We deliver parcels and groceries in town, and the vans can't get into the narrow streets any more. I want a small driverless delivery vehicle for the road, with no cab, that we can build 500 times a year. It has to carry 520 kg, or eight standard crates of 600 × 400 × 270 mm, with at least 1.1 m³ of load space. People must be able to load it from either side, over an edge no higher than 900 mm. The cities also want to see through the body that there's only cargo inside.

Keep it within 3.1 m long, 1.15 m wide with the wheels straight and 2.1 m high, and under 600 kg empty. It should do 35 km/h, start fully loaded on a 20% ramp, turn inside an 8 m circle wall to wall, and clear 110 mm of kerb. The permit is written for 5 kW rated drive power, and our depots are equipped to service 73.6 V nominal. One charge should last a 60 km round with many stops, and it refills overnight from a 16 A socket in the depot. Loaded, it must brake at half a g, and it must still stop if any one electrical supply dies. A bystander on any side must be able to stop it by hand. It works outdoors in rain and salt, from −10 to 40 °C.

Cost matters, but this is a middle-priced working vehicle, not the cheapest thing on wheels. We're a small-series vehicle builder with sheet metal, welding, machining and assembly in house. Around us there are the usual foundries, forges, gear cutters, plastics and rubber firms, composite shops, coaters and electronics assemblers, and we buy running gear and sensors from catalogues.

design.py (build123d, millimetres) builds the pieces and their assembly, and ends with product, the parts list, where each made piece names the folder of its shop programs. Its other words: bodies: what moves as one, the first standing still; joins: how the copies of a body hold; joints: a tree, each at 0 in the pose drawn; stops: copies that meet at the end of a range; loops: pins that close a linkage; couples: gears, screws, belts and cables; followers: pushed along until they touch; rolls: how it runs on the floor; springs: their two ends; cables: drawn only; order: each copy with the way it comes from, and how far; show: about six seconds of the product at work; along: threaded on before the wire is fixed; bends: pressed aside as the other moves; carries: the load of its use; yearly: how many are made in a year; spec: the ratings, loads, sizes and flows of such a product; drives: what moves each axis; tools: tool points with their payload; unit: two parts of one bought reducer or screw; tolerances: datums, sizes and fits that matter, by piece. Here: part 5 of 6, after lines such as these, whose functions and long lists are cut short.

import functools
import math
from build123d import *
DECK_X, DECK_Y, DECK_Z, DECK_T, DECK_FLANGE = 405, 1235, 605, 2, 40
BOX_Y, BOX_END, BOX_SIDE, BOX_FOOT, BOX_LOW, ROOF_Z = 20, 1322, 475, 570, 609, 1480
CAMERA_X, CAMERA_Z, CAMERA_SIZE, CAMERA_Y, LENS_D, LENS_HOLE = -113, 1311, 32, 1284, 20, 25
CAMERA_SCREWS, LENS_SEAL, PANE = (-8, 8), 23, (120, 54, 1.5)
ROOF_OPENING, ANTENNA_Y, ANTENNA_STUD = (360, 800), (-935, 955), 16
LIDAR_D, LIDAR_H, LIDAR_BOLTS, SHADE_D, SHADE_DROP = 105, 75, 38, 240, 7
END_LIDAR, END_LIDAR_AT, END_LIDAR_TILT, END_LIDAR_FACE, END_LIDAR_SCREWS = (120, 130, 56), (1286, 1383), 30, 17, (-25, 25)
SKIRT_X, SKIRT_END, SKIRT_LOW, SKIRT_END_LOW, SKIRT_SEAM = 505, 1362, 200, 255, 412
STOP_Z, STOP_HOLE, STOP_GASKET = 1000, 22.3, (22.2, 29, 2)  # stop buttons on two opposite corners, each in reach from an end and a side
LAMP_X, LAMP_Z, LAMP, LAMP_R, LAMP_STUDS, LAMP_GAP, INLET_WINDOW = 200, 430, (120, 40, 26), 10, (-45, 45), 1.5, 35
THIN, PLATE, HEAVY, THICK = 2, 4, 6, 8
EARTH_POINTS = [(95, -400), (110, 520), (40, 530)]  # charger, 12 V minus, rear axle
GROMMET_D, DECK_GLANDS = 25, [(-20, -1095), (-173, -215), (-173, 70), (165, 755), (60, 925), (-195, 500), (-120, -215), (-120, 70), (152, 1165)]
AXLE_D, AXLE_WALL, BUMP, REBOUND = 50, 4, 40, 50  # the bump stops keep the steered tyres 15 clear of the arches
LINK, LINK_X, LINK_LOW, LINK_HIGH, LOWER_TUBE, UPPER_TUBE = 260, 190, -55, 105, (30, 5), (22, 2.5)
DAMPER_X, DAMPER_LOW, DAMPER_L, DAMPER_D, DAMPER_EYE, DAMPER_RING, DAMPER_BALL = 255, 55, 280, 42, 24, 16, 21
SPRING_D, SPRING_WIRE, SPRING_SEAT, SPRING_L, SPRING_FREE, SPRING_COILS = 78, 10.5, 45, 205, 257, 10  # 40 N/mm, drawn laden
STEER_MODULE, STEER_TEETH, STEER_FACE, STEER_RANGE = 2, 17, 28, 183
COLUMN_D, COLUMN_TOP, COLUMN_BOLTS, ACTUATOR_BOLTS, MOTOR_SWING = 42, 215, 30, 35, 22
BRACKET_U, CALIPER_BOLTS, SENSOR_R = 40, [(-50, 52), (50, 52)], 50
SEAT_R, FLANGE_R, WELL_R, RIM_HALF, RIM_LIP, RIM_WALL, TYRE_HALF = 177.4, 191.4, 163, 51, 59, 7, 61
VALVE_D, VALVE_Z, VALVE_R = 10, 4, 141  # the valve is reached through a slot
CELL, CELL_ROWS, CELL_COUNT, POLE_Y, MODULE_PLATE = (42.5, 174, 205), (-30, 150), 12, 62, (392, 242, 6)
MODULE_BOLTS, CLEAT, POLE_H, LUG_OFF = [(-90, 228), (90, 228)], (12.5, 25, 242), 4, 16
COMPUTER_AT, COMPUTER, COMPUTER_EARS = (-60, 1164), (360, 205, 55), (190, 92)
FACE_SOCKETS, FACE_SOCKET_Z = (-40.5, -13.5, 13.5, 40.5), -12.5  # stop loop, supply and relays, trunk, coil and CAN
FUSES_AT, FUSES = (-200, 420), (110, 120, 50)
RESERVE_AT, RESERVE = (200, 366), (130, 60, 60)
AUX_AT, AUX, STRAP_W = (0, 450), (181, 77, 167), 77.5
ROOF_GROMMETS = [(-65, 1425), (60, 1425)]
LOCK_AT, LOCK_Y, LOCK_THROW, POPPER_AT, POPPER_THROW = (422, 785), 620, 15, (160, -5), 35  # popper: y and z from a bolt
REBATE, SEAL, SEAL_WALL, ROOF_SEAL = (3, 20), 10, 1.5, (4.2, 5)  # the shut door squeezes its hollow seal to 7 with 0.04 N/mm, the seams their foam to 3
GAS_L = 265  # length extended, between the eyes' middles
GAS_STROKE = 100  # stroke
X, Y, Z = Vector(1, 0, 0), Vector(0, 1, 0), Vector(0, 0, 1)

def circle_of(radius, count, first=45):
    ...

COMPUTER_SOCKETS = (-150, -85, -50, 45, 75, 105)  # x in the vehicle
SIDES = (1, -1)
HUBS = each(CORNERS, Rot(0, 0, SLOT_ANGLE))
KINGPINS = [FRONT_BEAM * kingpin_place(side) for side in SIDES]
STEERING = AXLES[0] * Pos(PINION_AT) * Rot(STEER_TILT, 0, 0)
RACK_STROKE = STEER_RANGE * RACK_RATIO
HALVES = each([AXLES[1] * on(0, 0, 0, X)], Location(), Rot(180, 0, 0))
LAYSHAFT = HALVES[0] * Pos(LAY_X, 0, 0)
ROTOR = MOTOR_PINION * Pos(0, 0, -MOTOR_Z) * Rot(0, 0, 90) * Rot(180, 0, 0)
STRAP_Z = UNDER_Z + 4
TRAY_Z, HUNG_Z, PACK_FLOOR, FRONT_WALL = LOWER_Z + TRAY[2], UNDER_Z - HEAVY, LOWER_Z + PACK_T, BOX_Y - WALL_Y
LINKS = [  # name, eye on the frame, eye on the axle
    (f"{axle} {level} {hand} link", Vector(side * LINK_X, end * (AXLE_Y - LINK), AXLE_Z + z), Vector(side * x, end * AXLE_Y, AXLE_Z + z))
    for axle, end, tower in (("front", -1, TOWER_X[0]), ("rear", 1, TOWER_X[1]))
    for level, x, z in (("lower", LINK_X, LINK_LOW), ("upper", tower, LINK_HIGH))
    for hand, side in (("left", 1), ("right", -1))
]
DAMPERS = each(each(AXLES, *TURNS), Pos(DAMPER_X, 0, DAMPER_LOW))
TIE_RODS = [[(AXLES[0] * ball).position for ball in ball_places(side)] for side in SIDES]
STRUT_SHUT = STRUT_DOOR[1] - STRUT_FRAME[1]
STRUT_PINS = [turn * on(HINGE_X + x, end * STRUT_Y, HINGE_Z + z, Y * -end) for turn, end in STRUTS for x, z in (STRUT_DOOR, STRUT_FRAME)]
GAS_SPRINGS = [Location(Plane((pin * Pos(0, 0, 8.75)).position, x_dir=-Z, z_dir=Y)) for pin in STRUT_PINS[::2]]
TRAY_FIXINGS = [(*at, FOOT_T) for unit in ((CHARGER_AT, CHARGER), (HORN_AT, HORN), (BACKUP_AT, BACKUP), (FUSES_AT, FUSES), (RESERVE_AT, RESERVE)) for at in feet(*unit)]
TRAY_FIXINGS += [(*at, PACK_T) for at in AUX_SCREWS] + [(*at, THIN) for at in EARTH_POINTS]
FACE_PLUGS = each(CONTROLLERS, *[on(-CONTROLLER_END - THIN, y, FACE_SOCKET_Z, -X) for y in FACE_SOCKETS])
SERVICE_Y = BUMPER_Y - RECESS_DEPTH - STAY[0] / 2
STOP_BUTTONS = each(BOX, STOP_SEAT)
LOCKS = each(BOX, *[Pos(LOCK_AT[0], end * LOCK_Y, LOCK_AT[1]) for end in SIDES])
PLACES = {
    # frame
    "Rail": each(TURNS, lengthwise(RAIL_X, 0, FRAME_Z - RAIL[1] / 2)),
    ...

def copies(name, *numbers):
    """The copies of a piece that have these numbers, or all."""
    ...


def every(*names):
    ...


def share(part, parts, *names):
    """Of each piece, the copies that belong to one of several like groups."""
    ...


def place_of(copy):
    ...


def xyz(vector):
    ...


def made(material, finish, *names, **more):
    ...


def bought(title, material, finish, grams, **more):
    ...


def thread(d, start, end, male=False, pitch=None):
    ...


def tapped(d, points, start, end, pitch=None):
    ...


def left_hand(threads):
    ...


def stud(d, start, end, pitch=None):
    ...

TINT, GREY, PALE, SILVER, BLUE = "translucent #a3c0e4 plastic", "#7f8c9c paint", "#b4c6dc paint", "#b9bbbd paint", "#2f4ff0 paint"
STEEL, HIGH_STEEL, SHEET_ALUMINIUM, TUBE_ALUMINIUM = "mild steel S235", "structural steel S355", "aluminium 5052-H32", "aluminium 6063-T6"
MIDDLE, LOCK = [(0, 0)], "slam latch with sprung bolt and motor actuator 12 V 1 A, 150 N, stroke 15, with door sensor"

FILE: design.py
PIECES = {
    **made("PC", TINT, "Side skirt", "Wing", "Mirrored wing", "Front fascia", "Rear fascia", "Front cap", "Rear cap", "Corner post", "Mirrored corner post", "Cant rail", "Sill", "Door skin", "Roof", "Fairing", "Lidar shade", "Arch liner"),
    **made("PP", "grey plastic", "Undertray", "Row separator"),
    **made("PC", "clear", "Lidar pane", "Cell floor"),
    **made("rubber EPDM", "black rubber", "Controller gasket"),
    **made("ABS", "grey plastic", "Cell spacer"),
    **made(HIGH_STEEL, PALE, "Rail", "Cross tube", "Post", "Lower cross tube", "Lower rail", "Wing stay"),
    **made(STEEL, PALE, "Controller strap", "Skirt stay", "Skirt post", "Outrigger", "Link hanger", "Tower cheek", "Bumper hanger", "Bumper beam", "Fascia stub", "Service rail", "Lamp bracket", "Cable duct"),
    **made(STEEL, PALE, "Front tray", "Rear tray", "Booster carrier", "Inverter carrier", "Battery cradle", "Battery strap"),
    **made(STEEL, GREY, "Link ferrule", "Lock stop", "Front upper link", "Rear upper link", "Link eye", "Upper cheek", "Lower cheek", "Damper cheek", "Rack saddle", "Rack plate", "Pack ledge", "Pack rim", "Module cleat", "Front caliper bracket", "Rear caliper bracket"),
    **made(HIGH_STEEL, GREY, "Lower link", "Left yoke", "Right yoke", "Front axle tube", "Rear axle tube", "Kingpin boss", "Spindle", "Tube flange", "Bearing housing"),
    **made("steel C45", "zinc steel", "Front hub", "Rear hub", "Tie rod", "Strut spacer"),
    **made("alloy steel 42CrMo4", "zinc steel", "Kingpin", "Rack", "Half shaft"),
    **made("alloy steel 42CrMo4", "blackened steel", "Steering pinion"),
    **made("case-hardening steel 16MnCr5", "steel", "Motor pinion", "Layshaft", "Lay gear", "Final gear"),
    **made("alloy steel 42CrMo4", GREY, "Anti roll bar"),
    **made(HIGH_STEEL, "zinc steel", "Motor plate"),
    **made("steel DC01", "zinc steel", "Tone ring"),
    **made("steel DC01", GREY, "Pack tub", "Pack side", "Pack socket side", "Pack rib"),
    **made(SHEET_ALUMINIUM, GREY, "Pack lid"),
    **made("spring steel", GREY, "Road spring"),
    **made("aluminium A356", "aluminium", "Gear case", "Case cover"),  # heat treated to T6
    **made("aluminium A356", SILVER, "Wheel"),
    **made("ABS", SILVER, "Wheel star"),
    **made("aluminium 6061-T6", "aluminium", "Rack housing", "Pinion tube"),
    **made("copper", "nickel", "Busbar", "Bridge busbar"),
    **made(SHEET_ALUMINIUM, "aluminium", "Module plate", "Pedestal bracket"),
    **made(SHEET_ALUMINIUM, PALE, "Deck", "Deck edge", "Floor", "Front bulkhead", "Rear bulkhead", "Mast plate", "Cap stay", "Corner stay", "Lidar bracket", "Lidar gusset", "Camera bracket", "Strut tab", "Striker", "Pedestal lid"),
    **made(TUBE_ALUMINIUM, PALE, "Bearer", "Floor tube", "Pillar", "Side tube", "Roof rail", "Roof bow", "Mast post", "Door rail", "Door beam", "Door stile", "Strut arm", "Pedestal"),
    **made(TUBE_ALUMINIUM, PALE, "Bulkhead post", "Long rebate", "Upright rebate", "Cant ledge"),
    **made(TUBE_ALUMINIUM, BLUE, "Controller case"),
    **made(SHEET_ALUMINIUM, BLUE, "Controller end", "Controller face"),
    **made("FR4", "green", "Controller board"),
    **made("foam", "light grey foam", "Sill seal", "Pillar seal", tube=SEAL),
    **made("foam", "light grey foam", "Roof side seal", "Roof end seal", "Pack gasket", "Cell pad", "Lens seal"),
    "Cable gland": {"bought": "GLAND M12"},
    "Gland nut": {"bought": "ISO4035 M12x1.5"},
    "Link bolt": {"bought": "ISO4017 M12x70"},
    "Link nut": {"bought": "ISO7040 M12"},
    "Bar bolt": {"bought": "ISO4017 M10x70"},
    "Bar nut": {"bought": "ISO7040 M10"},
    "Damper bolt": {"bought": "ISO4017 M10x50"},
    "Damper nut": {"bought": "ISO7040 M10"},
    "Kingpin nut": {"bought": "ISO7040 M12"},
    "Housing screw": {"bought": "ISO4762 M8x55"},
    "Pinion tube bolt": {"bought": "ISO4017 M6x20"},
    "Actuator bolt": {"bought": "ISO4017 M8x20"},
    "Jam nut": {"bought": "ISO4035 M10"},
    "Ball bolt": {"bought": "ISO4017 M10x55"},
    "Ball nut": {"bought": "ISO7040 M10"},
    "Case dowel": {"bought": "ISO2338 6x16"},
    "Case screw": {"bought": "ISO4762 M6x20"},
    "Motor screw": {"bought": "ISO4762 M8x25"},
    "Plate screw": {"bought": "ISO10642 M8x25"},
    "Final gear screw": {"bought": "ISO4762 M8x25"},
    "Tube bolt": {"bought": "ISO4017 M8x25"},
    "Hub nut": {"bought": "ISO7040 M16"},
    "Caliper bolt": {"bought": "ISO4017 M10x20"},
    "Lid screw": {"bought": "ISO4762 M5x8"},
    "Vent nut": {"bought": "ISO4035 M12x1.5"},
    "Module bolt": {"bought": "ISO4017 M8x20"},
    "Tray nut": {"bought": "CLINCH M6"},
    "Pedestal nut": {"bought": "CLINCH M6"},
    "Module rod": {"bought": "ROD M6x570"},
    "Module nut": {"bought": "ISO7040 M6"},
    "Small socket nut": {"bought": "ISO4035 M16x1.5"},
    "Antenna nut": {"bought": "ISO4035 M16x1.5"},
    "Carrier screw": {"bought": "ISO4762 M6x10"},
    "Tray screw": {"bought": "ISO4762 M6x12"},
    "Lamp nut": {"bought": "ISO7040 M6"},
    "Body bolt": {"bought": "ISO4017 M10x20"},
    "Wing screw": {"bought": "ISO7380 M5x8"},
    "Strut screw": {"bought": "ISO7380 M5x20"},
    "Mast screw": {"bought": "ISO4762 M8x16"},
    "Pedestal screw": {"bought": "ISO7380 M6x12"},
    "Shade screw": {"bought": "ISO7380 M6x12"},
    "Roof lidar screw": {"bought": "ISO4762 M5x16"},
    "Sensor screw": {"bought": "ISO4762 M5x12"},
    "Mount nut": {"bought": "ISO7040 M6"},
    "Computer nut": {"bought": "ISO7040 M6"},
    "Controller end screw": {"bought": "TAPPING 4.2x13"},
    "Controller screw": {"bought": "TAPPING 4.2x13"},
    "Skirt screw": {"bought": "TAPPING 4.2x13"},
    "Liner screw": {"bought": "TAPPING 4.2x13"},
    "Undertray screw": bought("slotted pan head shoulder screw 7 x 3, M5, DIN 923", "steel", "zinc steel", 3.8, threads=stud(5, -3, -10)),
    "Lock screw": {"bought": "TAPPING 4.2x13"},
    "Cap screw": {"bought": "TAPPING 4.2x13"},
    "Modem screw": {"bought": "TAPPING 4.2x13"},
    "Reservoir screw": {"bought": "TAPPING 4.2x13"},
    "Pinion foot bearing": {"bought": "BEARING 6001"},
    "Pinion foot bearing inner": {"bought": "BEARING 6001"},
    "Pinion bearing": {"bought": "BEARING 6004"},
    "Pinion bearing inner": {"bought": "BEARING 6004"},
    "Lay bearing": {"bought": "BEARING 6204"},
    "Lay bearing inner": {"bought": "BEARING 6204"},
    "Carrier bearing": bought("ball bearing 6008, 40 x 68 x 15", "bearing steel", "steel", 125),
    "Carrier bearing inner": bought("ball bearing 6008, 40 x 68 x 15", "bearing steel", "steel", 65),
    "Hub bearing": bought("sealed double-row wheel ball bearing DAC30600037, 30 x 60 x 37", "bearing steel", "steel", 260),
    "Hub bearing inner": bought("sealed double-row wheel ball bearing DAC30600037, 30 x 60 x 37", "bearing steel", "steel", 160),
    "Kingpin washer": bought("thick hardened washer 13 x 24 x 5", "steel C45", "zinc steel", 12.5),
    "Hub washer": bought("thick hardened washer 17 x 40 x 6", "steel C45", "zinc steel", 48),
    "Shade washer": bought("large washer ISO7093 M6, 18 x 1.6", "steel", "zinc steel", 2.8),
    "Wheel nut": bought("flange nut M12x1.5, smooth, class 10, zinc plated, DIN 6923", "steel", "zinc steel", 22.3, threads=tapped(12, MIDDLE, 0, 12, 1.5)),
    "Wheel stud": bought("knurled press-in wheel stud M12x1.5 x 45, 10.9", "steel", "blackened steel", 50, threads=stud(12, -11, -45, 1.5)),
    "Body nut": bought("knurled self-clinching nut M10 for a 14 mm hole", "steel", "zinc steel", 11, threads=tapped(10, MIDDLE, -2.2, 7.5)),
    "Module shim": bought("laminated peel shim 9 x 24 x 2", "stainless steel 304", "steel", 6),
    "Pack bolt": bought("serrated flange bolt M8x16, 8.8, DIN 6921", "steel", "zinc steel", 15.5, threads=stud(8, 0, -16)),
    "Pack nut": bought("hexagon weld nut M8, DIN 929", STEEL, "steel", 6.1, threads=tapped(8, MIDDLE, 0, 6.5)),
    "Pole bolt": bought("serrated flange bolt M6x10, 8.8, DIN 6921", "steel", "zinc steel", 7, threads=stud(6, 0, -10)),
    "Pole lug": bought("angled tubular cable lug 35 mm2, M6", "copper", "nickel", 14),
    "Earth lug": bought("angled tubular cable lug 35 mm2, M6", "copper", "nickel", 14),
    "Rack boot": bought("steering rack bellows 38 / 20, with its two ear clamps", "rubber CR", "black rubber", 45),
    "Tyre valve": bought("angled screw-in tyre valve M10x1 taper, with core and cap", "brass", "black", 28, threads=[thread(VALVE_D, (VALVE_R + 11, 0, VALVE_Z), (WELL_R, 0, VALVE_Z), True, 1)]),
    "Pack vent": bought("membrane pressure vent M12x1.5 with its O-ring, IP67", "PA6", "black plastic", 4, threads=stud(12, 0, -10, 1.5)),
    "Circlip": bought("bore circlip DIN 472 60 x 2, groove 63 x 2.15", "spring steel", "blackened spring steel", 11.1, flexible=True),
    "Shaft seal": bought("radial shaft seal DIN 3760 30 x 47 x 7", "rubber NBR", "black rubber", 14),
    "Pinion key": bought("parallel key DIN 6885 A 5 x 5 x 20", "steel C45", "steel", 3.7),
    "Lay key": bought("parallel key DIN 6885 A 8 x 7 x 20", "steel C45", "steel", 8),
    "Drain plug": bought("screw plug DIN908 M12x1.5, steel, hexagon socket 6", STEEL, "zinc steel", 13.4, threads=stud(12, 0, -12, 1.5)),
    "Breather": bought("breather plug M12x1.5", "brass", "brass", 25, threads=stud(12, 0, -10, 1.5)),
    "Kingpin bush": bought("flanged sintered bush 20 x 26 x 20, flange 32 x 3", "sintered bronze SINT-A50, oil-soaked", "bronze", 34),
    "Rack bush": bought("solid guide bush for a round rack, 20 x 23 x 20", "sintered bronze SINT-A50, oil-soaked", "bronze", 15),
    "Rack stop": bought("clamp collar 20 x 40 x 15, slit, with its screw", "steel", "blackened steel", 105),
    "Rack yoke": bought("spring plunger M12 x 23 with acetal pin, 120 N", "steel", "blackened steel", 14, threads=stud(12, 3, 26)),
    "Rod end": bought("female rod end M10, right-hand, bore 10, 14 kN", "zinc steel", "zinc steel", 55.1, threads=tapped(10, MIDDLE, -43, -23)),
    "Rod end ball": bought("female rod end M10, right-hand, bore 10, 14 kN", "bearing steel", "chrome", 16.9),
    "Outer rod end": bought("female rod end M10, left-hand, bore 10, 14 kN", "zinc steel", "zinc steel", 55.1, threads=left_hand(tapped(10, MIDDLE, -43, -23))),
    "Outer rod end ball": bought("female rod end M10, left-hand, bore 10, 14 kN", "bearing steel", "chrome", 16.9),
    "Outer jam nut": bought("thin nut M10, left-hand, DIN 439", "steel", "zinc steel", 6, threads=left_hand(tapped(10, MIDDLE, 0, 5))),
    "Ball washer": bought("hardened rod end spacer 10.2 x 13 x 6", "steel C45", "zinc steel", 2.4),
    "Ball spacer": bought("hardened rod end top spacer 10.2 x 13 x 6", "steel C45", "zinc steel", 2.4),
    "Link bush": bought("rubber-bonded suspension bush, sleeve 12 x 40, shell 30 x 32", "steel", "black", 55),
    "Link sleeve": bought("rubber-bonded suspension bush, sleeve 12 x 40, shell 30 x 32", "steel", "zinc steel", 43),
    "Damper": bought("coil-over shock absorber, 330 eye to eye, stroke 90, with ball eyes", "steel", GREY, 1000, threads=stud(DAMPER_D, 24, 130, 1.5)),
    "Spring collar": bought("coil-over adjusting collar M42x1.5", "aluminium", "aluminium", 90, threads=tapped(DAMPER_D, MIDDLE, -8, 8, 1.5)),
    "Damper rod": bought("coil-over shock absorber, 330 eye to eye, stroke 90, with ball eyes", "steel", "chrome", 380),
    "Bump rubber": bought("coil-over shock absorber, 330 eye to eye, stroke 90, with ball eyes", "rubber NR", "black rubber", 65),
    "Damper sleeve": bought("coil-over shock absorber, 330 eye to eye, stroke 90, with ball eyes", "steel", "zinc steel", 28),
    "Tyre": bought("tubeless tyre 125/55 R14, 315 kg", "rubber NR", "black rubber", 3900),
    "Brake disc": bought("brake disc 210 x 10, PCD 4 x 100", "cast iron", "steel", 2900),
    "Front caliper": bought("floating hydraulic brake caliper, piston 34, with pads", "cast iron", GREY, 1700, threads=tapped(10, CALIPER_BOLTS, 48, 60)),
    "Rear caliper": bought("floating hydraulic brake caliper, piston 34, with pads and 12 V parking motor", "cast iron", GREY, 2300, threads=tapped(10, CALIPER_BOLTS, 48, 60)),
    "Speed sensor": bought("Hall wheel-speed sensor M8, 12 V", "stainless steel 304", "black", 25, threads=stud(8, 0, 35)),
    "Steering actuator": bought("steering actuator 12 V 80 A, 54 Nm, worm gear 18:1, driver, torque and angle sensor, IP67", "aluminium", BLUE, 5200, threads=tapped(8, circle_of(ACTUATOR_BOLTS, 3, 90), 0, 16)),
    "Steering output": bought("steering actuator 12 V 80 A, 54 Nm, worm gear 18:1, driver, torque and angle sensor, IP67", "steel", "steel", 250),
    "Motor": bought("permanent-magnet traction motor 72 V 5 kW, 22 Nm, 60 Nm peak, 4600 rpm, with resolver and thermistor", "aluminium", GREY, 12500),
    "Motor rotor": bought("permanent-magnet traction motor 72 V 5 kW, 22 Nm, 60 Nm peak, 4600 rpm, with resolver and thermistor", "steel", "steel", 7000),
    "Differential": bought("bevel differential gearbox insert, 700 Nm", "ductile iron", "steel", 2300),
    "Side gear": bought("bevel differential gearbox insert, 700 Nm", "steel", "steel", 390),
    "Cell": bought("prismatic LiFePO4 cell 3.2 V 140 Ah, 42.5 x 174 x 205, M6 poles, in insulating film", "aluminium", "blue plastic", 3000, threads=tapped(6, [(0, -POLE_Y), (0, POLE_Y)], CELL[2] + POLE_H, CELL[2] + POLE_H - 10)),
    "Rod sleeve": bought("nylon spacer sleeve 6.5 x 10 x 536", "PA6", "white plastic", 28),
    "Pack switchgear": bought("battery management and protection unit 23S with thermistors, 200 A and 30 A fuses, insulation monitor, CAN, precharge, traction contactor and charging contactor", "ABS", "black plastic", 2400),
    "Pack handle": bought("weld-on folding chest handle 150 x 68", STEEL, GREY, 260),
    "Traction socket": bought("keyed two-pole panel socket 200 A, M34, touch-proof, with its gasket", "PA6", "black plastic", 140, threads=stud(34, 0, -16, 1.5)),
    "Traction socket nut": bought("panel nut M34x1.5", "brass", "nickel", 28, threads=tapped(34, MIDDLE, 0, 6, 1.5)),
    "Small socket": bought("keyed panel socket M16, 30 A, with its gasket", "PA6", "black plastic", 25, threads=stud(16, 0, -16, 1.5)),
    "Controller socket": bought("Micro-Fit 3.0 header 43045-1600, 16 poles, keyed", "PA6", "black plastic", 4),
    "Face socket": bought("keyed panel socket M12, 8 poles, 2 A, IP67, with its O-ring and leads", "brass", "nickel", 14, threads=stud(12, 0, -10, 1)),
    "Face socket nut": bought("panel nut M12x1", "brass", "nickel", 2, threads=tapped(12, MIDDLE, 0, 3, 1)),
    "Inverter": bought("traction inverter 72 V, 300 A peak, CAN, IP67", "aluminium", BLUE, 4200),
    "Brake booster": bought("electro-hydraulic brake unit 12 V 40 A, 10 MPa, CAN", "aluminium", BLUE, 5000),
    "Brake reservoir": bought("remote brake fluid reservoir 0.2 l, two chambers, with screw cap", "PP", "#b4c6dc plastic", 300),
    "Backup brake unit": bought("brake stability unit 12 V 30 A with pressure sensor, parking-brake drivers, CAN and a run relay that brakes when it drops", "aluminium", GREY, 2100),
    "Charger": bought("isolated on-board charger 2 kW with input fuse, and DC/DC converter 72 V to 13.8 V 1 kW, IP67", "aluminium", GREY, 5200),
    "Auxiliary battery": bought("sealed lead battery 12 V 20 Ah, 181 x 77 x 167", "ABS", "grey plastic", 6000),
    "Reserve supply": bought("backup power unit 12.8 V 2.5 Ah 50 A, LiFePO4 with its protection, thermistor, one-way charger, enable input and two fused outputs, IP67", "PA6", "grey plastic", 650),
    "Fuse box": bought("sealed fuse and relay box 12 V 150 A, with main relay", "PA6", "grey plastic", 700),
    "Horn": bought("disc horn 12 V 3 A", "steel", GREY, 280),
    "Head lamp": bought("LED head and turn lamp 12 V 15 W", "PC", "clear", 170, threads=[thread(6, (x, 0, 0), (x, 0, -14), True) for x in LAMP_STUDS]),
    "Tail lamp": bought("LED tail, brake and turn lamp 12 V 5 W", "PC", "clear", 150, threads=[thread(6, (x, 0, 0), (x, 0, -14), True) for x in LAMP_STUDS]),
    "Stop button": bought("round-bodied emergency stop button 22 mm, head 30, twist release, 2 NC, IP67", "PA6", "red plastic", 51, threads=stud(22, 0, -14, 1.5)),
    "Stop gasket": bought("flat sealing washer 22.2 x 29 x 2", "rubber EPDM", "black rubber", 0.7),
    "Charging inlet": bought("three-pole charging inlet 16 A with earth and screw cap, M22, IP67", "PA6", "grey plastic", 45, threads=stud(22, 0, -14, 1.5)),
    "Inlet nut": bought("panel nut M22x1.5", "PA6", "grey plastic", 2, threads=tapped(22, MIDDLE, 0, 6, 1.5)),
    "Main switch": bought("key switch 22 mm, two positions, 2 NO, 12 V 3 A, IP67", "zinc", "nickel", 60, threads=stud(22, 0, -14, 1.5)),
    "Switch nut": bought("panel nut M22x1.5", "PA6", "grey plastic", 2, threads=tapped(22, MIDDLE, 0, 6, 1.5)),
    "Stop button nut": bought("panel nut M22x1.5", "PA6", "grey plastic", 2, threads=tapped(22, MIDDLE, 0, 6, 1.5)),
    "Computer": bought("driving computer 12 V 120 W with inertial unit, sealed finned case with its fan, IP67", "aluminium", BLUE, 5500),
    "Modem": bought("5G modem 12 V 8 W, IP67", "aluminium", PALE, 500),
    "Roof lidar": bought("spinning lidar sensor, 32 lines, 12 V 12 W, Ethernet", "aluminium", "#6f82f0 paint", 1000, threads=tapped(5, circle_of(LIDAR_BOLTS, 3, 90), 0, 10) + tapped(6, MIDDLE, LIDAR_H, LIDAR_H - 10)),
    "End lidar": bought("solid-state blind-spot lidar sensor, 70 degrees, 12 V 10 W, Ethernet", "aluminium", BLUE, 900, threads=tapped(5, [(0, y) for y in END_LIDAR_SCREWS], 0, 10)),
    "Camera": bought("vehicle camera 2 MP, powered over its coaxial cable", "aluminium", BLUE, 80, threads=tapped(5, [(0, y) for y in CAMERA_SCREWS], -CAMERA_SIZE / 2, 11 - CAMERA_SIZE / 2)),
    "Front antenna": bought("low GNSS antenna 145, stud M16x1.5", "ASA", "#2f4ff0 plastic", 350, threads=stud(ANTENNA_STUD, 0, -20, 1.5)),
    "Rear antenna": bought("GNSS and 5G antenna 160, stud M16x1.5", "ASA", "#2f4ff0 plastic", 520, threads=stud(ANTENNA_STUD, 0, -20, 1.5)),
    "Rubber mount": bought("rubber buffer mount 20 x 20 M6, two studs 12 mm", "zinc steel", "black", 20, threads=stud(6, 0, -12) + stud(6, 20, 33)),
    "Wall grommet": bought("rubber grommet for a 25 mm hole, 25 x 19, 2 mm panel", "rubber", "grey rubber", 3, flexible=True),
    "Cable bush": bought("push-in rubber cable bush for a 28 mm hole", "rubber", "grey rubber", 6),
    "Long tape": bought("acrylic foam bonding tape 12 x 3, 2060 long", "foam", "#b4c6dc plastic", 53),
    "Short tape": bought("acrylic foam bonding tape 12 x 3, 510 long", "foam", "#b4c6dc plastic", 13),
    "Corner tape": bought("acrylic foam bonding tape 25 x 3, 60 long", "foam", "#b4c6dc plastic", 3.2),
    "Hinge": bought("weld-on aluminium piano hinge 28 x 3, 2080 long", SHEET_ALUMINIUM, PALE, 420),
    "Hinge leaf": bought("weld-on aluminium piano hinge 28 x 3, 2080 long", SHEET_ALUMINIUM, PALE, 280),
    "Gas spring": bought("gas spring 6/15 with eyes 8.1, stroke 100, length 265, 250 N", STEEL, "grey paint", 70),
    "Gas spring rod": bought("gas spring 6/15 with eyes 8.1, stroke 100, length 265, 250 N", "steel C35", "chrome", 36),
    "Door lock": bought(LOCK, "zinc", "zinc steel", 320),
    "Lock bolt": bought(LOCK, "stainless steel 304", "steel", 30),
    "Door popper": bought("spring-loaded door popper, stroke 35, 60 N", "aluminium", "aluminium", 130),
    "Popper pin": bought("spring-loaded door popper, stroke 35, 60 N", "stainless steel 304", "steel", 34),
}

HANDS = ("left", "right")
CORNER_NAMES = [f"{axle} {hand}" for axle in ("front", "rear") for hand in HANDS]
AXLE_OF = ["front axle"] * 2 + ["rear axle"] * 2
WHEEL_PIECES = ("Tone ring", "Brake disc", "Wheel stud", "Wheel", "Tyre", "Tyre valve", "Wheel nut", "Wheel star")
CHEEKS = ("Upper cheek", "Lower cheek", "Damper cheek")
BALL_FIXINGS = ("Ball washer", "Ball spacer", "Ball bolt", "Ball nut")


def axle_fittings(k):
    return share(k, 2, *CHEEKS) + share(k, 2, "Link sleeve", "Link bolt", "Link nut")[1::2] + share(k, 2, "Damper sleeve", "Damper bolt", "Damper nut")[::2]

BODIES = {
    "frame": ["Rail-1"],
    "front axle": axle_fittings(0)
    + every("Front axle tube", "Kingpin boss", "Lock stop", "Kingpin bush", "Rack saddle", "Rack plate", "Rack housing", "Housing screw", "Rack bush", "Rack yoke")
    + every("Pinion foot bearing", "Pinion bearing", "Pinion tube", "Pinion tube bolt", "Steering actuator", "Actuator bolt"),
    "steering pinion": every("Steering pinion", "Pinion foot bearing inner", "Pinion bearing inner", "Steering output"),
    "rack": every("Rack", "Rack stop", "Rod end ball") + every(*BALL_FIXINGS)[::2],
    "rear axle": axle_fittings(1)
    + every("Case cover", "Gear case", "Case dowel", "Case screw", "Drain plug", "Breather", "Motor plate", "Plate screw", "Motor", "Motor screw", "Lay bearing", "Carrier bearing", "Tube flange")
    + every("Shaft seal", "Tube bolt", "Rear axle tube", "Bearing housing", "Rear caliper bracket", "Rear caliper")
    + share(1, 2, "Hub bearing", "Circlip", "Speed sensor", "Caliper bolt"),
    "differential": every("Differential", "Final gear", "Final gear screw", "Carrier bearing inner"),
    "layshaft": every("Layshaft", "Lay gear", "Lay key", "Lay bearing inner"),
    "rotor": every("Motor rotor", "Motor pinion", "Pinion key"),
}
JOINTS, LOOPS = [], []


def joint(name, kind, base, body, at, axis, limits=None, **more):
    JOINTS.append({"name": name, "type": kind, "on": base, "moves": body, "at": xyz(at), "axis": xyz(axis), **({"range": list(limits)} if limits else {}), **more})


def loop(first, second, at, axis, **more):
    LOOPS.append({"between": [first, second], "at": xyz(at), "axis": xyz(axis), **more})


# Springs and anti-roll bars give 10 + 2 x 12 kNm a radian: with the load centred in the box, the body leans 1.7 degrees at 0.2 g
SWING = [way * round(math.degrees(math.asin(travel / LINK)) - 0.01, 2) for way, travel in ((-1, REBOUND), (1, BUMP))]
LINK_COPIES = share(0, 2, "Lower link") + copies("Front upper link") + share(1, 2, "Lower link") + copies("Rear upper link")
for k, (name, on_frame, on_axle) in enumerate(LINKS):
    axle, lift = AXLE_OF[k // 2], X * math.copysign(1, on_axle.Y)
    BODIES[name] = [LINK_COPIES[k], *share(k, 8, "Link eye", "Link bush")]
    if k % 4 < 2:
        BODIES[name] += share(k // 4 * 2 + k % 4, 4, "Link ferrule", "Bar bolt", "Bar nut")
    if k % 4:
        joint(name, "hinge", "frame", name, on_frame, lift, SWING)
        loop(name, axle, on_axle, X)
    else:
        BODIES[name] += share(k // 4, 2, "Anti roll bar")
        joint(axle.replace("axle", "travel"), "hinge", "frame", name, on_frame, lift, SWING, holds_by=share(k // 2, 4, "Road spring", "Damper rod"))
        joint(axle, "hinge", name, axle, on_axle, lift)
joint("steering", "hinge", "front axle", "steering pinion", STEERING.position, STEERING.z_axis.direction, (-STEER_RANGE, STEER_RANGE))
joint("rack", "slide", "front axle", "rack", place_of("Rack-1").position, X, (-RACK_STROKE, RACK_STROKE))
for k, hand in enumerate(HANDS):
    knuckle, rod = f"{hand} knuckle", f"{hand} tie rod"
    BODIES[knuckle] = [f"{hand.title()} yoke-1", *share(k, 2, "Spindle", "Front caliper bracket", "Front caliper", "Kingpin", "Kingpin washer", "Kingpin nut", "Outer rod end ball")]
    BODIES[knuckle] += share(k, 4, "Hub bearing inner", "Hub washer", "Hub nut", "Speed sensor", "Caliper bolt") + share(2 * k + 1, 4, *BALL_FIXINGS)
    BODIES[rod] = share(k, 2, "Tie rod", "Rod end", "Jam nut", "Outer rod end", "Outer jam nut")
    BODIES[f"front {hand} wheel"] = share(k, 2, "Front hub") + share(k, 4, "Hub bearing", "Circlip", *WHEEL_PIECES)
    BODIES[f"rear {hand} wheel"] = share(k, 2, "Rear hub", "Half shaft", "Side gear") + share(k + 2, 4, "Hub bearing inner", "Hub washer", "Hub nut", *WHEEL_PIECES)
    joint(f"{hand} kingpin", "hinge", "front axle", knuckle, KINGPINS[k].position, KINGPINS[k].z_axis.direction)  # 39 degrees on the inside of a turn, 35 on the outside
    inner, outer = TIE_RODS[k]
    joint(rod, "ball", "rack", rod, inner, (outer - inner).normalized(), range={"tilt": [-15, 15], "lean": [-15, 15], "turn": [-4, 4]})
    loop(rod, knuckle, outer, KINGPINS[k].z_axis.direction, type="ball")
    joint(f"front {hand} wheel", "hinge", knuckle, f"front {hand} wheel", PLACES["Wheel"][k].position, X)
    joint(f"rear {hand} wheel", "hinge", "rear axle", f"rear {hand} wheel", PLACES["Wheel"][k + 2].position, X)
for name, body, place in (("traction", "differential", HALVES[0]), ("layshaft", "layshaft", LAYSHAFT), ("rotor", "rotor", ROTOR)):
    joint(name, "hinge", "rear axle", body, place.position, X)
for k, (name, place) in enumerate(zip(CORNER_NAMES, DAMPERS)):
    body, rod = f"{name} damper", f"{name} damper rod"
    BODIES[body], BODIES[rod] = share(k, 4, "Damper", "Spring collar"), share(k, 4, "Damper rod", "Bump rubber")
    joint(body, "hinge", AXLE_OF[k], body, place.position, X)
    joint(rod, "slide", body, rod, place.position + Z * SPRING_SEAT, Z, (-BUMP, REBOUND))
    loop(rod, "frame", place.position + Z * DAMPER_L, X)
BOLTS = ["left rear lock", "left front lock", "right front lock", "right rear lock"]
for k, (bolt, place) in enumerate(zip(BOLTS, LOCKS)):
    BODIES[bolt] = share(k, 4, "Lock bolt")
    joint(bolt, "slide", "frame", bolt, place.position, place.y_axis.direction, (0, LOCK_THROW))
for k, (hand, side) in enumerate(zip(HANDS, SIDES)):
    door, bolts = f"{hand} door", BOLTS[2 * k : 2 * k + 2]
    BODIES[door] = share(k, 2, "Hinge leaf", "Door rail", "Door beam", "Door stile", "Door skin", "Strut tab", "Striker") + share(k, 2, "Strut spacer", "Strut screw")[::2]
    BODIES[door] += share(k, 2, "Long tape")[1:3] + share(k, 2, "Short tape")[:2]
    BODIES[f"{hand} popper"] = share(k, 2, "Popper pin")
    joint(f"{hand} popper", "slide", "frame", f"{hand} popper", (PLACES["Door popper"][k] * Pos(0, *POPPER_AT)).position, X * side, (0, POPPER_THROW))
    # The gas springs shut the door below 25 degrees with 46 N at its edge; the popper holds it ajar until a push latches it; open, they give 39 Nm for its 28
    joint(door, "hinge", "frame", door, PLACES["Hinge"][k].position, Y * -side, (0, 110), after=dict.fromkeys(bolts, LOCK_THROW), holds_by=share(2 * k, 4, "Gas spring") + share(4 * k, 8, "Strut spacer"))
    for n in (2 * k, 2 * k + 1):
        tube, rod, top = f"gas spring {n + 1}", f"gas spring rod {n + 1}", GAS_SPRINGS[n].position
        BODIES[tube], BODIES[rod] = share(n, 4, "Gas spring"), share(n, 4, "Gas spring rod")
        joint(tube, "hinge", door, tube, top, Y)
        joint(rod, "slide", tube, rod, top, -Z, (GAS_L - GAS_STROKE - STRUT_SHUT, GAS_L - STRUT_SHUT))
        loop(rod, "frame", top - Z * STRUT_SHUT, Y)

# MIG welds in the steel and aluminium frames; the handles are spot welded and the pack's nuts projection welded
WELDS = {
    "Rail-1": [*copies("Cross tube", 1, 2, 3, 4, 5, 6), *copies("Outrigger", 1, 2)],
    "Rail-2": [*copies("Cross tube", 1, 2, 3, 4, 5, 6), *copies("Outrigger", 3, 4)],
    "Cross tube-1": [*copies("Controller strap", 1, 2), *copies("Post", 1, 2), "Booster carrier-1"],
    "Cross tube-4": [*copies("Controller strap", 1, 2), *copies("Post", 3, 4)],
    "Cross tube-2": [*copies("Tower cheek", 1, 2, 3, 4), "Booster carrier-1", "Inverter carrier-1"],
    "Cross tube-5": [*copies("Tower cheek", 5, 6, 7, 8)],
    "Cross tube-3": [*copies("Bumper hanger", 1, 2), "Inverter carrier-1"],
    "Cross tube-6": [*copies("Bumper hanger", 3, 4)],
    "Post-1": ["Lower cross tube-1", *copies("Link hanger", 1, 2)],
    "Post-2": ["Lower cross tube-1", *copies("Link hanger", 3, 4)],
    "Post-3": ["Lower cross tube-3", *copies("Link hanger", 5, 6)],
    "Post-4": ["Lower cross tube-3", *copies("Link hanger", 7, 8)],
    "Lower rail-1": [*copies("Lower cross tube", 1, 2, 3, 4), *copies("Skirt stay", 1, 2), "Cable duct-1", "Front tray-1", "Rear tray-1"],
    "Lower rail-2": [*copies("Lower cross tube", 1, 2, 3, 4), *copies("Skirt stay", 3, 4), "Cable duct-2", "Front tray-1", "Rear tray-1"],
    "Deck-1": [*copies("Deck edge", 1, 2)],
    "Rear tray-1": ["Battery cradle-1"],
    "Skirt stay-1": ["Skirt post-1"],
    "Skirt stay-2": ["Skirt post-2"],
    "Skirt stay-3": ["Skirt post-3"],
    "Skirt stay-4": ["Skirt post-4"],
    "Bumper hanger-1": ["Fascia stub-1", "Service rail-1"],
    "Bumper hanger-2": ["Fascia stub-2", "Service rail-1"],
    "Bumper hanger-3": ["Fascia stub-3", "Lamp bracket-2"],
    "Bumper hanger-4": ["Fascia stub-4", "Lamp bracket-1"],
    "Bumper beam-1": [*copies("Bumper hanger", 1, 2), *copies("Wing stay", 1, 2)],
    "Bumper beam-2": [*copies("Bumper hanger", 3, 4), *copies("Wing stay", 3, 4)],
    "Lower link-1": [*copies("Link eye", 1, 2), *copies("Link ferrule", 1, 2)],
    "Lower link-2": [*copies("Link eye", 3, 4), *copies("Link ferrule", 3, 4)],
    "Lower link-3": [*copies("Link eye", 9, 10), *copies("Link ferrule", 5, 6)],
    "Lower link-4": [*copies("Link eye", 11, 12), *copies("Link ferrule", 7, 8)],
    "Front upper link-1": [*copies("Link eye", 5, 6)],
    "Front upper link-2": [*copies("Link eye", 7, 8)],
    "Rear upper link-1": [*copies("Link eye", 13, 14)],
    "Rear upper link-2": [*copies("Link eye", 15, 16)],
    "Front axle tube-1": [*copies("Kingpin boss", 1, 2), *copies("Lock stop", 1, 2), *copies("Upper cheek", 1, 2, 3, 4), *copies("Lower cheek", 1, 2, 3, 4), *copies("Damper cheek", 1, 2, 3, 4), *copies("Rack saddle", 1, 2)],
    "Rack plate-1": [*copies("Rack saddle", 1, 2)],
    "Rear axle tube-1": ["Tube flange-1", "Bearing housing-1", *copies("Upper cheek", 5, 6), *copies("Lower cheek", 5, 6), *copies("Damper cheek", 5, 6)],
    "Rear axle tube-2": ["Tube flange-2", "Bearing housing-2", *copies("Upper cheek", 7, 8), *copies("Lower cheek", 7, 8), *copies("Damper cheek", 7, 8)],
    "Bearing housing-1": ["Rear caliper bracket-1"],
    "Bearing housing-2": ["Rear caliper bracket-2"],
    "Left yoke-1": ["Spindle-1", "Front caliper bracket-1"],
    "Right yoke-1": ["Spindle-2", "Front caliper bracket-2"],
    "Spindle-1": ["Front caliper bracket-1"],
    "Spindle-2": ["Front caliper bracket-2"],
    "Kingpin boss-1": ["Lock stop-1"],
    "Kingpin boss-2": ["Lock stop-2"],
    "Pack side-1": ["Pack tub-1", "Pack handle-1", *copies("Pack nut", 1, 2, 3, 4), *copies("Module cleat", 1, 2), *share(0, 2, "Pack rib")],
    "Pack socket side-1": ["Pack tub-1", "Pack handle-2", *copies("Pack nut", 5, 6, 7, 8), *copies("Module cleat", 3, 4), *share(1, 2, "Pack rib")],
    "Pack ledge-1": ["Pack tub-1", "Pack side-1", "Pack socket side-1", "Pack rim-1"],
    "Bearer-1": [*copies("Floor tube", 1, 2, 3, 4, 5, 6, 7), *copies("Bulkhead post", 1, 4)],
    "Bearer-2": [*copies("Floor tube", 1, 2, 3, 4, 5, 6, 7), *copies("Bulkhead post", 2, 3)],
    "Bulkhead post-1": [*copies("Cap stay", 3, 4), *copies("Corner stay", 1, 2)],
    "Bulkhead post-2": [*copies("Cap stay", 1, 2), *copies("Corner stay", 3, 4)],
    "Bulkhead post-3": [*copies("Cap stay", 7, 8), *copies("Corner stay", 5, 6)],
    "Bulkhead post-4": [*copies("Cap stay", 5, 6), *copies("Corner stay", 7, 8)],
    "Lidar gusset-1": ["Lidar bracket-1"],
    "Lidar gusset-2": ["Lidar bracket-2"],
    "Floor-1": [*copies("Floor tube", 1, 2, 3, 4, 5, 6, 7)],
    "Pillar-1": ["Floor tube-7", *copies("Side tube", 1, 2), "Strut arm-1", "Upright rebate-1"],
    "Pillar-2": ["Floor tube-1", *copies("Side tube", 1, 2), "Strut arm-2", "Upright rebate-2"],
    "Pillar-3": ["Floor tube-1", *copies("Side tube", 3, 4), "Strut arm-3", "Upright rebate-3"],
    "Pillar-4": ["Floor tube-7", *copies("Side tube", 3, 4), "Strut arm-4", "Upright rebate-4"],
    "Side tube-1": [*copies("Floor tube", 2, 3, 4, 5, 6), "Long rebate-1"],
    "Side tube-3": [*copies("Floor tube", 2, 3, 4, 5, 6), "Long rebate-3"],
    "Side tube-2": ["Hinge-1", "Long rebate-2"],
    "Side tube-4": ["Hinge-2", "Long rebate-4"],
    "Front bulkhead-1": ["Floor tube-1", *copies("Pillar", 2, 3), "Roof bow-1", *copies("Roof rail", 1, 2), *copies("Bulkhead post", 3, 4), "Lidar gusset-2", "Lidar bracket-2", "Camera bracket-1"],
    "Rear bulkhead-1": ["Floor tube-7", *copies("Pillar", 1, 4), "Roof bow-2", *copies("Roof rail", 1, 2), *copies("Bulkhead post", 1, 2), "Lidar gusset-1", "Lidar bracket-1"],
    "Roof rail-1": ["Cant ledge-1"],
    "Roof rail-2": ["Cant ledge-2"],
    "Roof bow-1": [*copies("Roof rail", 1, 2)],
    "Roof bow-2": [*copies("Roof rail", 1, 2)],
    "Roof bow-3": [*copies("Roof rail", 1, 2), *copies("Mast post", 1, 3)],
    "Roof bow-4": [*copies("Roof rail", 1, 2), *copies("Mast post", 2, 4)],
    "Mast plate-1": [*copies("Mast post", 1, 2, 3, 4)],
    "Door beam-1": [*copies("Door stile", 1, 2), *copies("Striker", 1, 2)],
    "Door rail-1": [*copies("Door stile", 1, 2), "Hinge leaf-1"],
    "Door beam-2": [*copies("Door stile", 3, 4), *copies("Striker", 3, 4)],
    "Door rail-2": [*copies("Door stile", 3, 4), "Hinge leaf-2"],
    "Door stile-1": ["Strut tab-1"],
    "Door stile-2": ["Strut tab-2"],
    "Door stile-3": ["Strut tab-3"],
    "Door stile-4": ["Strut tab-4"],
    "Pedestal-1": ["Pedestal lid-1"],
}


def joined(kind, firsts, seconds):
    """Pairs two lists of copies; each of the shorter list takes its share of the longer."""
    return [[first, seconds[k * len(seconds) // len(firsts)], kind] for k, first in enumerate(firsts)]


CASE_HALVES = ["Case cover-1", "Gear case-1"]
JOINS = [[first, second, "weld"] for first, seconds in WELDS.items() for second in seconds]
for first, second in (
    ("Link bush", "Link eye"), ("Kingpin bush", "Kingpin boss"), ("Rack bush", "Rack housing"), ("Pinion foot bearing", "Rack housing"), ("Pinion bearing", "Rack housing"),
    ("Pinion foot bearing inner", "Steering pinion"), ("Pinion bearing inner", "Steering pinion"), ("Lay bearing inner", "Layshaft"), ("Lay gear", "Layshaft"),
    ("Carrier bearing inner", "Differential"), ("Motor pinion", "Motor rotor"), ("Shaft seal", "Tube flange"), ("Case dowel", "Gear case"), ("Tyre", "Wheel"), ("Cable bush", "Mast plate"),
    ("Steering output", "Steering pinion"), ("Body nut", "Bearer"),
):
    JOINS += joined("press", copies(first), copies(second))
JOINS += joined("press", copies("Lay bearing"), CASE_HALVES) + joined("press", copies("Carrier bearing"), CASE_HALVES)
JOINS += joined("press", copies("Wheel stud"), every("Front hub", "Rear hub"))
JOINS += joined("press", copies("Hub bearing"), every("Front hub", "Bearing housing")) + joined("press", copies("Hub bearing inner"), every("Spindle", "Half shaft"))
JOINS += [[copy, "Front tray-1" if y < 0 else "Rear tray-1", "press"] for copy, (_, y, _) in zip(copies("Tray nut"), TRAY_FIXINGS)] + joined("press", copies("Pedestal nut"), ["Pedestal bracket-1"])
JOINS += joined("clamp", copies("Rack stop"), ["Rack-1"]) + joined("solder", copies("Controller socket"), copies("Controller board"))
JOINS += joined("snap", copies("Wheel star"), copies("Wheel")) + joined("snap", copies("Wall grommet"), ["Front bulkhead-1"] * 3 + ["Rear bulkhead-1"])
# The short seams between the box's skins are caulked with elastic polyurethane, which isn't drawn
# The gear case's joints and the threads through its walls have sealant, and all screws in tapped holes threadlocker; neither is listed
# The tone rings sit on retaining compound, the switchgear on heat-conducting tape, the foam seals, cell pads and cell floor on their own adhesive
JOINS += joined("glue", copies("Tone ring"), every("Front hub", "Rear hub")) + joined("glue", ["Pack switchgear-1", "Pack gasket-1"], ["Pack tub-1", "Pack ledge-1"])
JOINS += joined("glue", every("Fairing", "Roof side seal", "Roof end seal"), ["Roof-1"]) + joined("glue", every("Lidar pane", "Lens seal", "Cell floor"), every("Rear cap", "Front cap", "Camera", "Pack tub"))
JOINS += joined("glue", copies("Cell pad"), ["Module plate-2"] * 2 + every("Cell spacer", "Cell"))
JOINS += joined("glue", copies("Sill seal"), copies("Long rebate")) + joined("glue", copies("Pillar seal"), copies("Upright rebate"))
JOINS += joined("glue", copies("Corner tape"), copies("Corner stay")) + joined("glue", copies("Corner tape"), ["Corner post-1", "Mirrored corner post-2", "Corner post-2", "Mirrored corner post-1"])
for k in range(2):
    tapes, (sill, header), leaf = share(k, 2, "Long tape", "Short tape"), share(k, 2, "Side tube"), share(k, 2, "Door skin") * 2
    JOINS += joined("glue", tapes, [sill, *share(k, 2, "Door beam", "Door rail"), header, *share(k, 2, "Cant ledge", "Roof rail", "Door stile", "Pillar"), *share(k, 4, "Roof bow")])
    JOINS += joined("glue", tapes, [*share(k, 2, "Sill"), *leaf, *share(k, 2, "Cant rail") * 2, "Roof-1", *leaf, *share(k, 2, "Corner post", "Mirrored corner post"), "Roof-1"])


def put(which, way, travel=80):
    return [{"put": list(which), "from": xyz(way), "travel": travel}]


def fit(which, travel, way=Z):
    """Steps for copies that each come along one of their own axes."""
    ways = {}
    for copy in which:
        place = place_of(copy)
        ways.setdefault(tuple(xyz((place * Pos(way)).position - place.position)), []).append(copy)
    return [step for direction, group in ways.items() for step in put(group, direction, travel)]


def singly(which, travel):
    return [step for copy in which for step in fit([copy], travel)]


def lead(which, *moves):
    return [{"put": list(which), "path": [xyz(move) for move in moves]}]


def aside(name, first, *steps):
    return [{"group": name, "steps": [{"put": list(first)}, *[step for some in steps for step in some]]}]


def mount(name, way, travel):
    return put([f"@{name}"], way, travel)


OUT = [X, -X, X, -X]
OFF_THE_PLATE = STEERING.y_axis.direction

front = put(every("Rack saddle"), Y) + fit(share(0, 2, *CHEEKS), 60, Y) + fit(every("Rack plate"), 40) + put(["Kingpin boss-1"], X) + put(["Kingpin boss-2"], -X) + put(every("Lock stop"), Y) + fit(every("Kingpin bush"), 30)
rear = aside("layshaft", ["Layshaft-1"], fit(["Lay key-1"], 20), put(["Lay gear-1"], -X, 50), fit(share(1, 2, "Lay bearing", "Lay bearing inner"), 20)) + mount("layshaft", X, 80)
rear += aside("differential", every("Differential", "Side gear"), put(["Final gear-1"], -X), fit(every("Final gear screw"), 40), fit(every("Carrier bearing", "Carrier bearing inner"), 20)) + mount("differential", X, 90)
rear += fit(share(0, 2, "Lay bearing", "Lay bearing inner"), 20) + fit(every("Case dowel"), 20) + fit(["Case cover-1"], 70) + fit(every("Case screw", "Drain plug", "Breather"), 70)
rear += fit(["Motor plate-1"], 20) + fit(every("Plate screw"), 30)
rear += aside("motor", every("Motor", "Motor rotor"), fit(["Pinion key-1"], 10), put(["Motor pinion-1"], X, 30)) + mount("motor", -X, 70) + fit(every("Motor screw"), 60)
for k, hand in enumerate(HANDS):
    out = OUT[k]
    front += aside(f"{hand} knuckle", [f"{hand.title()} yoke-1"], put(share(k, 2, "Spindle"), -out, 170), put(share(k, 2, "Front caliper bracket"), out, 90), put(share(k, 4, "Speed sensor"), -out, 40)) + mount(f"{hand} knuckle", KINGPINS[k].x_axis.direction * SIDES[k], 80)
    front += fit(share(k, 2, "Kingpin"), 150) + fit(share(k, 2, "Kingpin washer"), 30) + fit(share(k, 2, "Kingpin nut"), 30)
    front += aside(f"front {hand} hub", share(k, 2, "Front hub"), *[put(share(k, 4, *names), -out) for names in (("Hub bearing", "Hub bearing inner"), ("Circlip",), ("Wheel stud",), ("Tone ring",))])
    front += mount(f"front {hand} hub", out, 80)
    rear += aside(f"{hand} axle tube", share(k, 2, "Rear axle tube"), put(share(k, 2, "Tube flange"), -out), put(share(k, 2, "Bearing housing"), out), put(share(k, 2, "Rear caliper bracket"), out), fit(share(k + 2, 4, *CHEEKS), 60, Y), put(share(k, 2, "Shaft seal"), -out))
    rear += mount(f"{hand} axle tube", out, 30) + singly(share(k, 2, "Tube bolt"), 27)
    rear += put(share(k + 2, 4, "Speed sensor"), -out, 40) + put(share(k, 2, "Half shaft"), out, 440)
    rear += put(share(k + 2, 4, "Hub bearing", "Hub bearing inner"), out, 120) + put(share(k + 2, 4, "Circlip"), out)
    rear += aside(f"rear {hand} hub", share(k, 2, "Rear hub"), put(share(k + 2, 4, "Wheel stud"), -out), put(share(k + 2, 4, "Tone ring"), -out)) + mount(f"rear {hand} hub", out, 80)
for k, steps in enumerate((front, rear)):
    steps += fit(share(k, 2, "Hub washer"), 40) + fit(share(k, 2, "Hub nut"), 40) + fit(share(k, 2, "Brake disc"), 80) + put(every(("Front caliper", "Rear caliper")[k]), Z)
    steps += fit(share(k, 2, "Caliper bolt"), 20.5)
pinion = aside("pinion", ["Steering pinion-1"], fit(every("Pinion foot bearing", "Pinion foot bearing inner"), 20, -Z), fit(every("Pinion bearing", "Pinion bearing inner"), 240))
front += aside(
    "steering gear", ["Rack housing-1"], fit(every("Rack bush"), 30), put(["Rack-1"], X, 280), pinion, mount("pinion", STEERING.z_axis.direction, 70),
    fit(["Rack yoke-1"], 30), fit(every("Rack stop"), 80), fit(every("Rack boot"), 120),
)
front += mount("steering gear", OFF_THE_PLATE, 60) + fit(every("Housing screw"), 70) + fit(["Pinion tube-1"], 220) + singly(every("Pinion tube bolt"), 25)
front += fit(every("Steering actuator", "Steering output"), 40) + fit(every("Actuator bolt"), 25)
for k, hand in enumerate(HANDS):
    ends = [put(share(k, 2, name, f"{name} ball"), PLACES[name][k].z_axis.direction, 30) for name in ("Rod end", "Outer rod end")]
    front += aside(f"{hand} tie rod", share(k, 2, "Tie rod"), fit(share(k, 2, "Jam nut", "Outer jam nut"), 30, -Z), *ends) + mount(f"{hand} tie rod", Y, 60)
front += fit(every("Ball washer"), 40, -Y) + fit(every("Ball bolt"), 60) + fit(every("Ball spacer"), 30) + fit(every("Ball nut"), 25)

ORDER = [{"put": ["Rail-1"]}] + put(every("Cross tube"), Z) + put(["Rail-2"], -X) + put(every("Controller strap", "Tower cheek", "Outrigger"), Z) + put(every("Post", "Booster carrier", "Inverter carrier", "Bumper hanger"), -Z)
ORDER += put(copies("Lower cross tube", 1, 3), -Z) + put(every("Lower rail"), -Z) + put(copies("Lower cross tube", 2, 4) + every("Skirt stay"), -Z) + fit(every("Skirt post"), 20, -Z) + fit(every("Link hanger"), 60, X)
ORDER += fit(every("Service rail", "Lamp bracket"), 40, -Z) + fit(every("Bumper beam", "Fascia stub"), 40, Y) + put(every("Wing stay", "Cable duct"), -Z)
for name, plate in (("front tray", "Front tray-1"), ("rear tray", "Rear tray-1")):
    ORDER += aside(name, [plate], put([copy for copy, host, kind in JOINS if (host, kind) == (plate, "press")], -Z, 20)) + mount(name, Z, 40)
ORDER += put(["Battery cradle-1"], Z)
ORDER += put(every("Charger", "Horn", "Backup brake unit", "Fuse box", "Reserve supply", "Auxiliary battery", "Earth lug"), Z, 30) + put(["Battery strap-1"], Z, 170) + fit(every("Tray screw"), 220)
ORDER += put(every("Brake booster", "Inverter", "Arch liner"), -Z) + fit(every("Carrier screw", "Liner screw"), 20) + fit(every("Head lamp", "Tail lamp", "Charging inlet", "Main switch"), 60) + fit(every("Lamp nut", "Inlet nut"), 35) + fit(every("Switch nut"), 45)
for k in range(2):
    face = aside(f"face {k + 1}", share(k, 2, "Controller face"), fit(share(k, 2, "Face socket"), 20), fit(share(k, 2, "Face socket nut"), 20))
    ORDER += aside(
        f"controller {k + 1}", share(k, 2, "Controller board"), put(share(k, 2, "Controller socket"), Z, 20), put(share(k, 2, "Controller case"), Y, 200),
        put(share(2 * k, 4, "Controller gasket"), Y, 20), put(share(2 * k + 1, 4, "Controller gasket"), -Y, 20),
        put(share(k, 2, "Controller end"), Y, 20), face, mount(f"face {k + 1}", -Y, 20), fit(share(k, 2, "Controller end screw"), 20),
    ) + mount(f"controller {k + 1}", -Z, 40)
ORDER += fit(every("Controller screw"), 20)
for k, (name, _, on_axle) in enumerate(LINKS):
    way, ferrules = Y * math.copysign(1, on_axle.Y), fit([copy for copy in BODIES[name] if copy in copies("Link ferrule")], 50)
    ORDER += aside(name, [LINK_COPIES[k]], put(share(2 * k, 16, "Link eye"), -way), put(share(2 * k + 1, 16, "Link eye"), way), ferrules, fit(share(k, 8, "Link bush", "Link sleeve"), 50)) + mount(name, way, 60)
ORDER += fit(every("Link bolt")[::2], 72) + fit(every("Link nut")[::2], 23)
ORDER += aside("front axle", ["Front axle tube-1"], front) + lead(["@front axle"], Y * -150, Z * -600) + aside("rear axle", ["Gear case-1"], rear) + lead(["@rear axle"], Y * 60, Z * -400)
ORDER += singly(every("Link bolt")[1::2], 72) + singly(every("Link nut")[1::2], 23)
ORDER += put(every("Anti roll bar"), -Z) + fit(every("Bar bolt"), 75) + fit(every("Bar nut"), 20)
for k, name in enumerate(CORNER_NAMES):
    ORDER += aside(f"{name} coil-over", share(k, 4, "Damper", "Damper rod", "Bump rubber", "Damper sleeve"), put(share(k, 4, "Road spring"), -Z, 280), put(share(k, 4, "Spring collar"), -Z, 130))
    ORDER += lead([f"@{name} coil-over"], (-Y, Y)[k // 2] * 64, Z * -500)
    for pin in (2 * k, 2 * k + 1):
        ORDER += lead(share(pin, 8, "Damper bolt"), OUT[k] * -55, (-Y, Y)[k // 2] * 64) + lead(share(pin, 8, "Damper nut"), OUT[k] * (19, 15)[pin % 2], (-Y, Y)[k // 2] * 64)
SLOTS = every("Cell spacer", "Cell")
stack = [step for k in range(CELL_COUNT) for layer in (SLOTS[2 * k : 2 * k + 2], share(k + 1, CELL_COUNT + 1, "Cell pad")) for step in put(layer, X, 20)]
module = aside("cell module", ["Module plate-2"], put(copies("Cell pad", 1, 2), X, 20), stack, put(every("Row separator", "Rod sleeve"), X, 560), put(["Module plate-1"], X, 20), fit(every("Module rod"), 580), fit(every("Module nut"), 20))
ORDER += aside(
    "battery", ["Pack tub-1"], put(every("Module cleat"), Z, 60), fit(every("Pack side", "Pack socket side"), 20, X), fit(every("Pack handle", "Pack nut", "Pack ledge"), 20), fit(["Pack rim-1"], 20),
    fit(every("Pack rib"), 40, X), fit(every("Traction socket", "Small socket", "Pack vent"), 30), fit(every("Traction socket nut", "Small socket nut", "Vent nut"), 30), put(every("Pack switchgear", "Cell floor"), Z, 310),
    module, mount("cell module", Z, 310), put(every("Module shim"), Z, 100), fit(every("Module bolt"), 25), put(every("Busbar", "Bridge busbar", "Pole lug"), Z, 100), put(every("Pole bolt"), Z, 100),
    put(["Pack gasket-1"], Z, 20), put(["Pack lid-1"], Z, 20), fit(every("Lid screw"), 20),
)
# The battery slides in and out on the side of its plugs, and is bolted from below; with it out, both controllers are in reach
ORDER += mount("battery", -X, 700) + fit(every("Pack bolt"), 60) + put(["Undertray-1"], -Z) + fit(every("Undertray screw"), 20)
ORDER += aside("deck", ["Deck-1"], put(every("Deck edge"), -Z), fit(every("Cable gland"), 20), fit(every("Gland nut"), 40)) + mount("deck", Z, 80) + put(every("Modem", "Brake reservoir"), Z, 20) + fit(every("Modem screw", "Reservoir screw"), 20)
box = put(every("Floor tube"), Z) + put(["Bearer-2"], -Z) + put(every("Floor", "Pillar"), Z) + fit(every("Side tube"), 40, -Y) + put(every("Strut arm"), Z, 30)
box += put(["Front bulkhead-1"], -Y) + put(["Rear bulkhead-1"], Y) + put(every("Roof rail"), Z) + put(every("Roof bow"), Z) + put(every("Mast post"), Z) + put(["Mast plate-1"], Z)
box += put(share(0, 2, "Bulkhead post"), Y) + put(share(1, 2, "Bulkhead post"), -Y) + fit(every("Cap stay", "Lidar bracket", "Camera bracket"), 60, Y) + put(every("Lidar gusset"), Z)
box += fit(every("Corner stay"), 60, X) + fit(every("Cant ledge"), 40, Y)
box += put(share(0, 2, "Long rebate"), X) + put(share(1, 2, "Long rebate"), -X) + put(share(0, 2, "Upright rebate"), X) + put(share(1, 2, "Upright rebate"), -X)
for k, hand in enumerate(HANDS):
    box += aside(
        f"{hand} door", share(k, 2, "Door beam"), put(share(k, 2, "Door stile"), Z), put(share(k, 2, "Door rail"), Z), put(share(k, 2, "Strut tab", "Striker"), -OUT[k]), put(share(k, 2, "Hinge", "Hinge leaf"), OUT[k]),
    ) + mount(f"{hand} door", OUT[k], 80)
    box += lead(share(k, 2, "Door lock", "Lock bolt", "Door popper", "Popper pin"), Y * SIDES[k] * 50, OUT[k] * -200, Z * 1000)
box += fit(every("Lock screw"), 120) + fit(every("Body nut"), 20) + fit(every("Strut spacer"), 20)
for k, pin in enumerate(STRUT_PINS[::2]):
    box += lead(share(k, 4, "Gas spring", "Gas spring rod"), pin.z_axis.direction * 60, OUT[k // 2] * 150)
box += fit(every("Strut screw"), 60)
for name in ("Sill seal", "Pillar seal"):  # locks, gas springs and seals go on after coating, with the doors open
    box += put(share(0, 2, name), X, 30) + put(share(1, 2, name), -X, 30)
ORDER += aside("box", ["Bearer-1"], box) + mount("box", Z, 100) + fit(every("Body bolt"), 85)
ORDER += fit(every("Wall grommet", "Rubber mount"), 20) + fit(every("Mount nut"), 20) + fit(["Computer-1"], 30) + fit(every("Computer nut"), 20) + fit(every("End lidar", "Camera"), 30) + fit(every("Sensor screw"), 20)
for k, out in enumerate(OUT[:2]):
    for name in ("Long tape", "Short tape"):
        ORDER += put(share(k, 2, name)[:-1], out, 20) + put(share(k, 2, name)[-1:], Z, 20)
ORDER += fit(every("Corner tape"), 20, Y) + put(["Roof-1"], Z, 200) + put(every("Roof side seal"), Z) + put(every("Fairing", "Front antenna", "Rear antenna", "Roof end seal"), Z, 200) + fit(every("Antenna nut"), 300)
ORDER += aside("pedestal bracket", ["Pedestal bracket-1"], fit(every("Pedestal nut"), 20)) + mount("pedestal bracket", Z, 80) + fit(every("Mast screw", "Cable bush"), 30)
ORDER += aside("pedestal", ["Pedestal-1"], put(["Pedestal lid-1"], Z), put(["Roof lidar-1"], Z), fit(every("Roof lidar screw"), 140), put(["Lidar shade-1"], Z), put(["Shade washer-1"], Z), fit(["Shade screw-1"], 20))
ORDER += mount("pedestal", Z, 130) + fit(every("Pedestal screw"), 20)
for k, hand in enumerate(HANDS):
    ORDER += aside(f"{hand} corner", share(k, 2, "Corner post"), fit(share(k, 2, "Stop gasket"), 20), fit(share(k, 2, "Stop button"), 60), fit(share(k, 2, "Stop button nut"), 50)) + mount(f"{hand} corner", OUT[k], 100)
ORDER += fit(every("Sill", "Cant rail", "Mirrored corner post"), 100, X) + fit(every("Door skin"), 30, -Y) + fit(every("Lens seal"), 60)
# The brake fluid is filled behind the rear cap
for k, (name, way) in enumerate((("Rear cap", Y), ("Front cap", -Y))):
    ORDER += aside(name.lower(), copies(name), fit(share(k, 2, "Lidar pane"), 20)) + mount(name.lower(), way, 250)
ORDER += fit(every("Cap screw"), 20)
ORDER += fit(every("Front fascia", "Rear fascia"), 140, Y)
ORDER += fit(every("Side skirt", "Wing", "Mirrored wing"), 110, X) + fit(every("Skirt screw", "Wing screw"), 20)
for k, name in enumerate(CORNER_NAMES):
    valve = lead(share(k, 4, "Tyre valve"), HUBS[k].x_axis.direction * -11, OUT[k] * -100)
    ORDER += aside(f"{name} wheel", share(k, 4, "Wheel"), valve, put(share(k, 4, "Tyre"), OUT[k], 130)) + mount(f"{name} wheel", OUT[k], 150)
ORDER += fit(every("Wheel nut"), 50) + fit(every("Wheel star"), 40)


def cable(d, finish, *corners):
    """A cable along straight runs with round bends. A corner is (x, y, z) on the frame, or (x, y, z, body)."""
    points, bodies = [Vector(c[:3]) for c in corners], [c[3] if len(c) > 3 else "frame" for c in corners]
    runs = [b - a for a, b in zip(points, points[1:])]
    through = [[bodies[0], xyz(points[0]), xyz(runs[0].normalized())]]
    for k, (before, after) in enumerate(zip(runs, runs[1:]), 1):
        room = min(before.length * (0.9 if k == 1 else 0.48), after.length * (0.9 if k == len(runs) - 1 else 0.48), 5 * d)
        through += [[bodies[k], xyz(points[k] + run.normalized() * way * room), xyz(run.normalized())] for run, way in ((before, -1), (after, 1))]
    return {"d": d, "finish": finish, "through": [*through, [bodies[-1], xyz(points[-1]), xyz(runs[-1].normalized())]]}


DATA, TRACTION, WIRE, PIPE = "#5ff5f5 rubber", "orange rubber", "grey rubber", "dark grey rubber"
PLUG_Y, PLUG_TOP, PLUG_LOW = FRONT_WALL - 55, COMPUTER_AT[1] + COMPUTER[1] / 2 + 12, COMPUTER_AT[1] - COMPUTER[1] / 2 - 12
ROOF_RUN, DECK_RUN, PORT_Z, FUSE_TOP, POST_TOP = ROOF_GROMMETS[0][1], 655, STRAP_Z + FACE_SOCKET_Z, TRAY_Z + FUSES[2], TRAY_Z + AUX[2] + 12
LAMP_PLUG, RESERVE_TOP, BACKUP_TOP = SERVICE_Y - 14, TRAY_Z + RESERVE[2], TRAY_Z + 60
STOP_PORTS, SUPPLY_PORTS, TRUNK_PORTS, COIL_PORTS = [[tuple((plug * Pos(0, 0, 14)).position) for plug in FACE_PLUGS[k::4]] for k in range(4)]


def roof_cable(socket, lane, *rest):
    x = COMPUTER_SOCKETS[socket]
    return cable(7, DATA, (x, PLUG_Y, PLUG_TOP), (x, PLUG_Y, 1325), (lane, PLUG_Y - 10, ROOF_RUN), *rest)


def trunk_cable(lane, gland, *rest):
    x, y = DECK_GLANDS[gland]
    return cable(6, DATA, (lane, PLUG_Y, PLUG_LOW), (lane, PLUG_Y, DECK_RUN), (lane, y - abs(x - lane) - 40, DECK_RUN), (x, y, DECK_RUN), *rest)


def ducted(x, d, start, end):
    """A run on the floor of a duct, below the way out of the battery."""
    return [(x, y, SKIRT_LOW + THIN + d / 2 + 0.5) for y in (start, end)]


def stop_lead(k, lane, rise):
    """From the deck up to a stop button."""
    side, ends = SIDES[k], [(STOP_BUTTONS[k] * Pos(rise, 0, z)).position for z in (-90, -47)]
    return [(side * lane, BOX_Y + side * 1170, DECK_Z + 4), (side * lane, BOX_Y + side * 1170, STOP_Z + rise), *[tuple(end) for end in ends]]


def earth_lead(d, point, *rest):
    x, y = EARTH_POINTS[point]
    return cable(d, WIRE, (x, y + LUG_OFF, TRAY_Z + 20), (x, y + LUG_OFF, rest[0][2]), *rest)
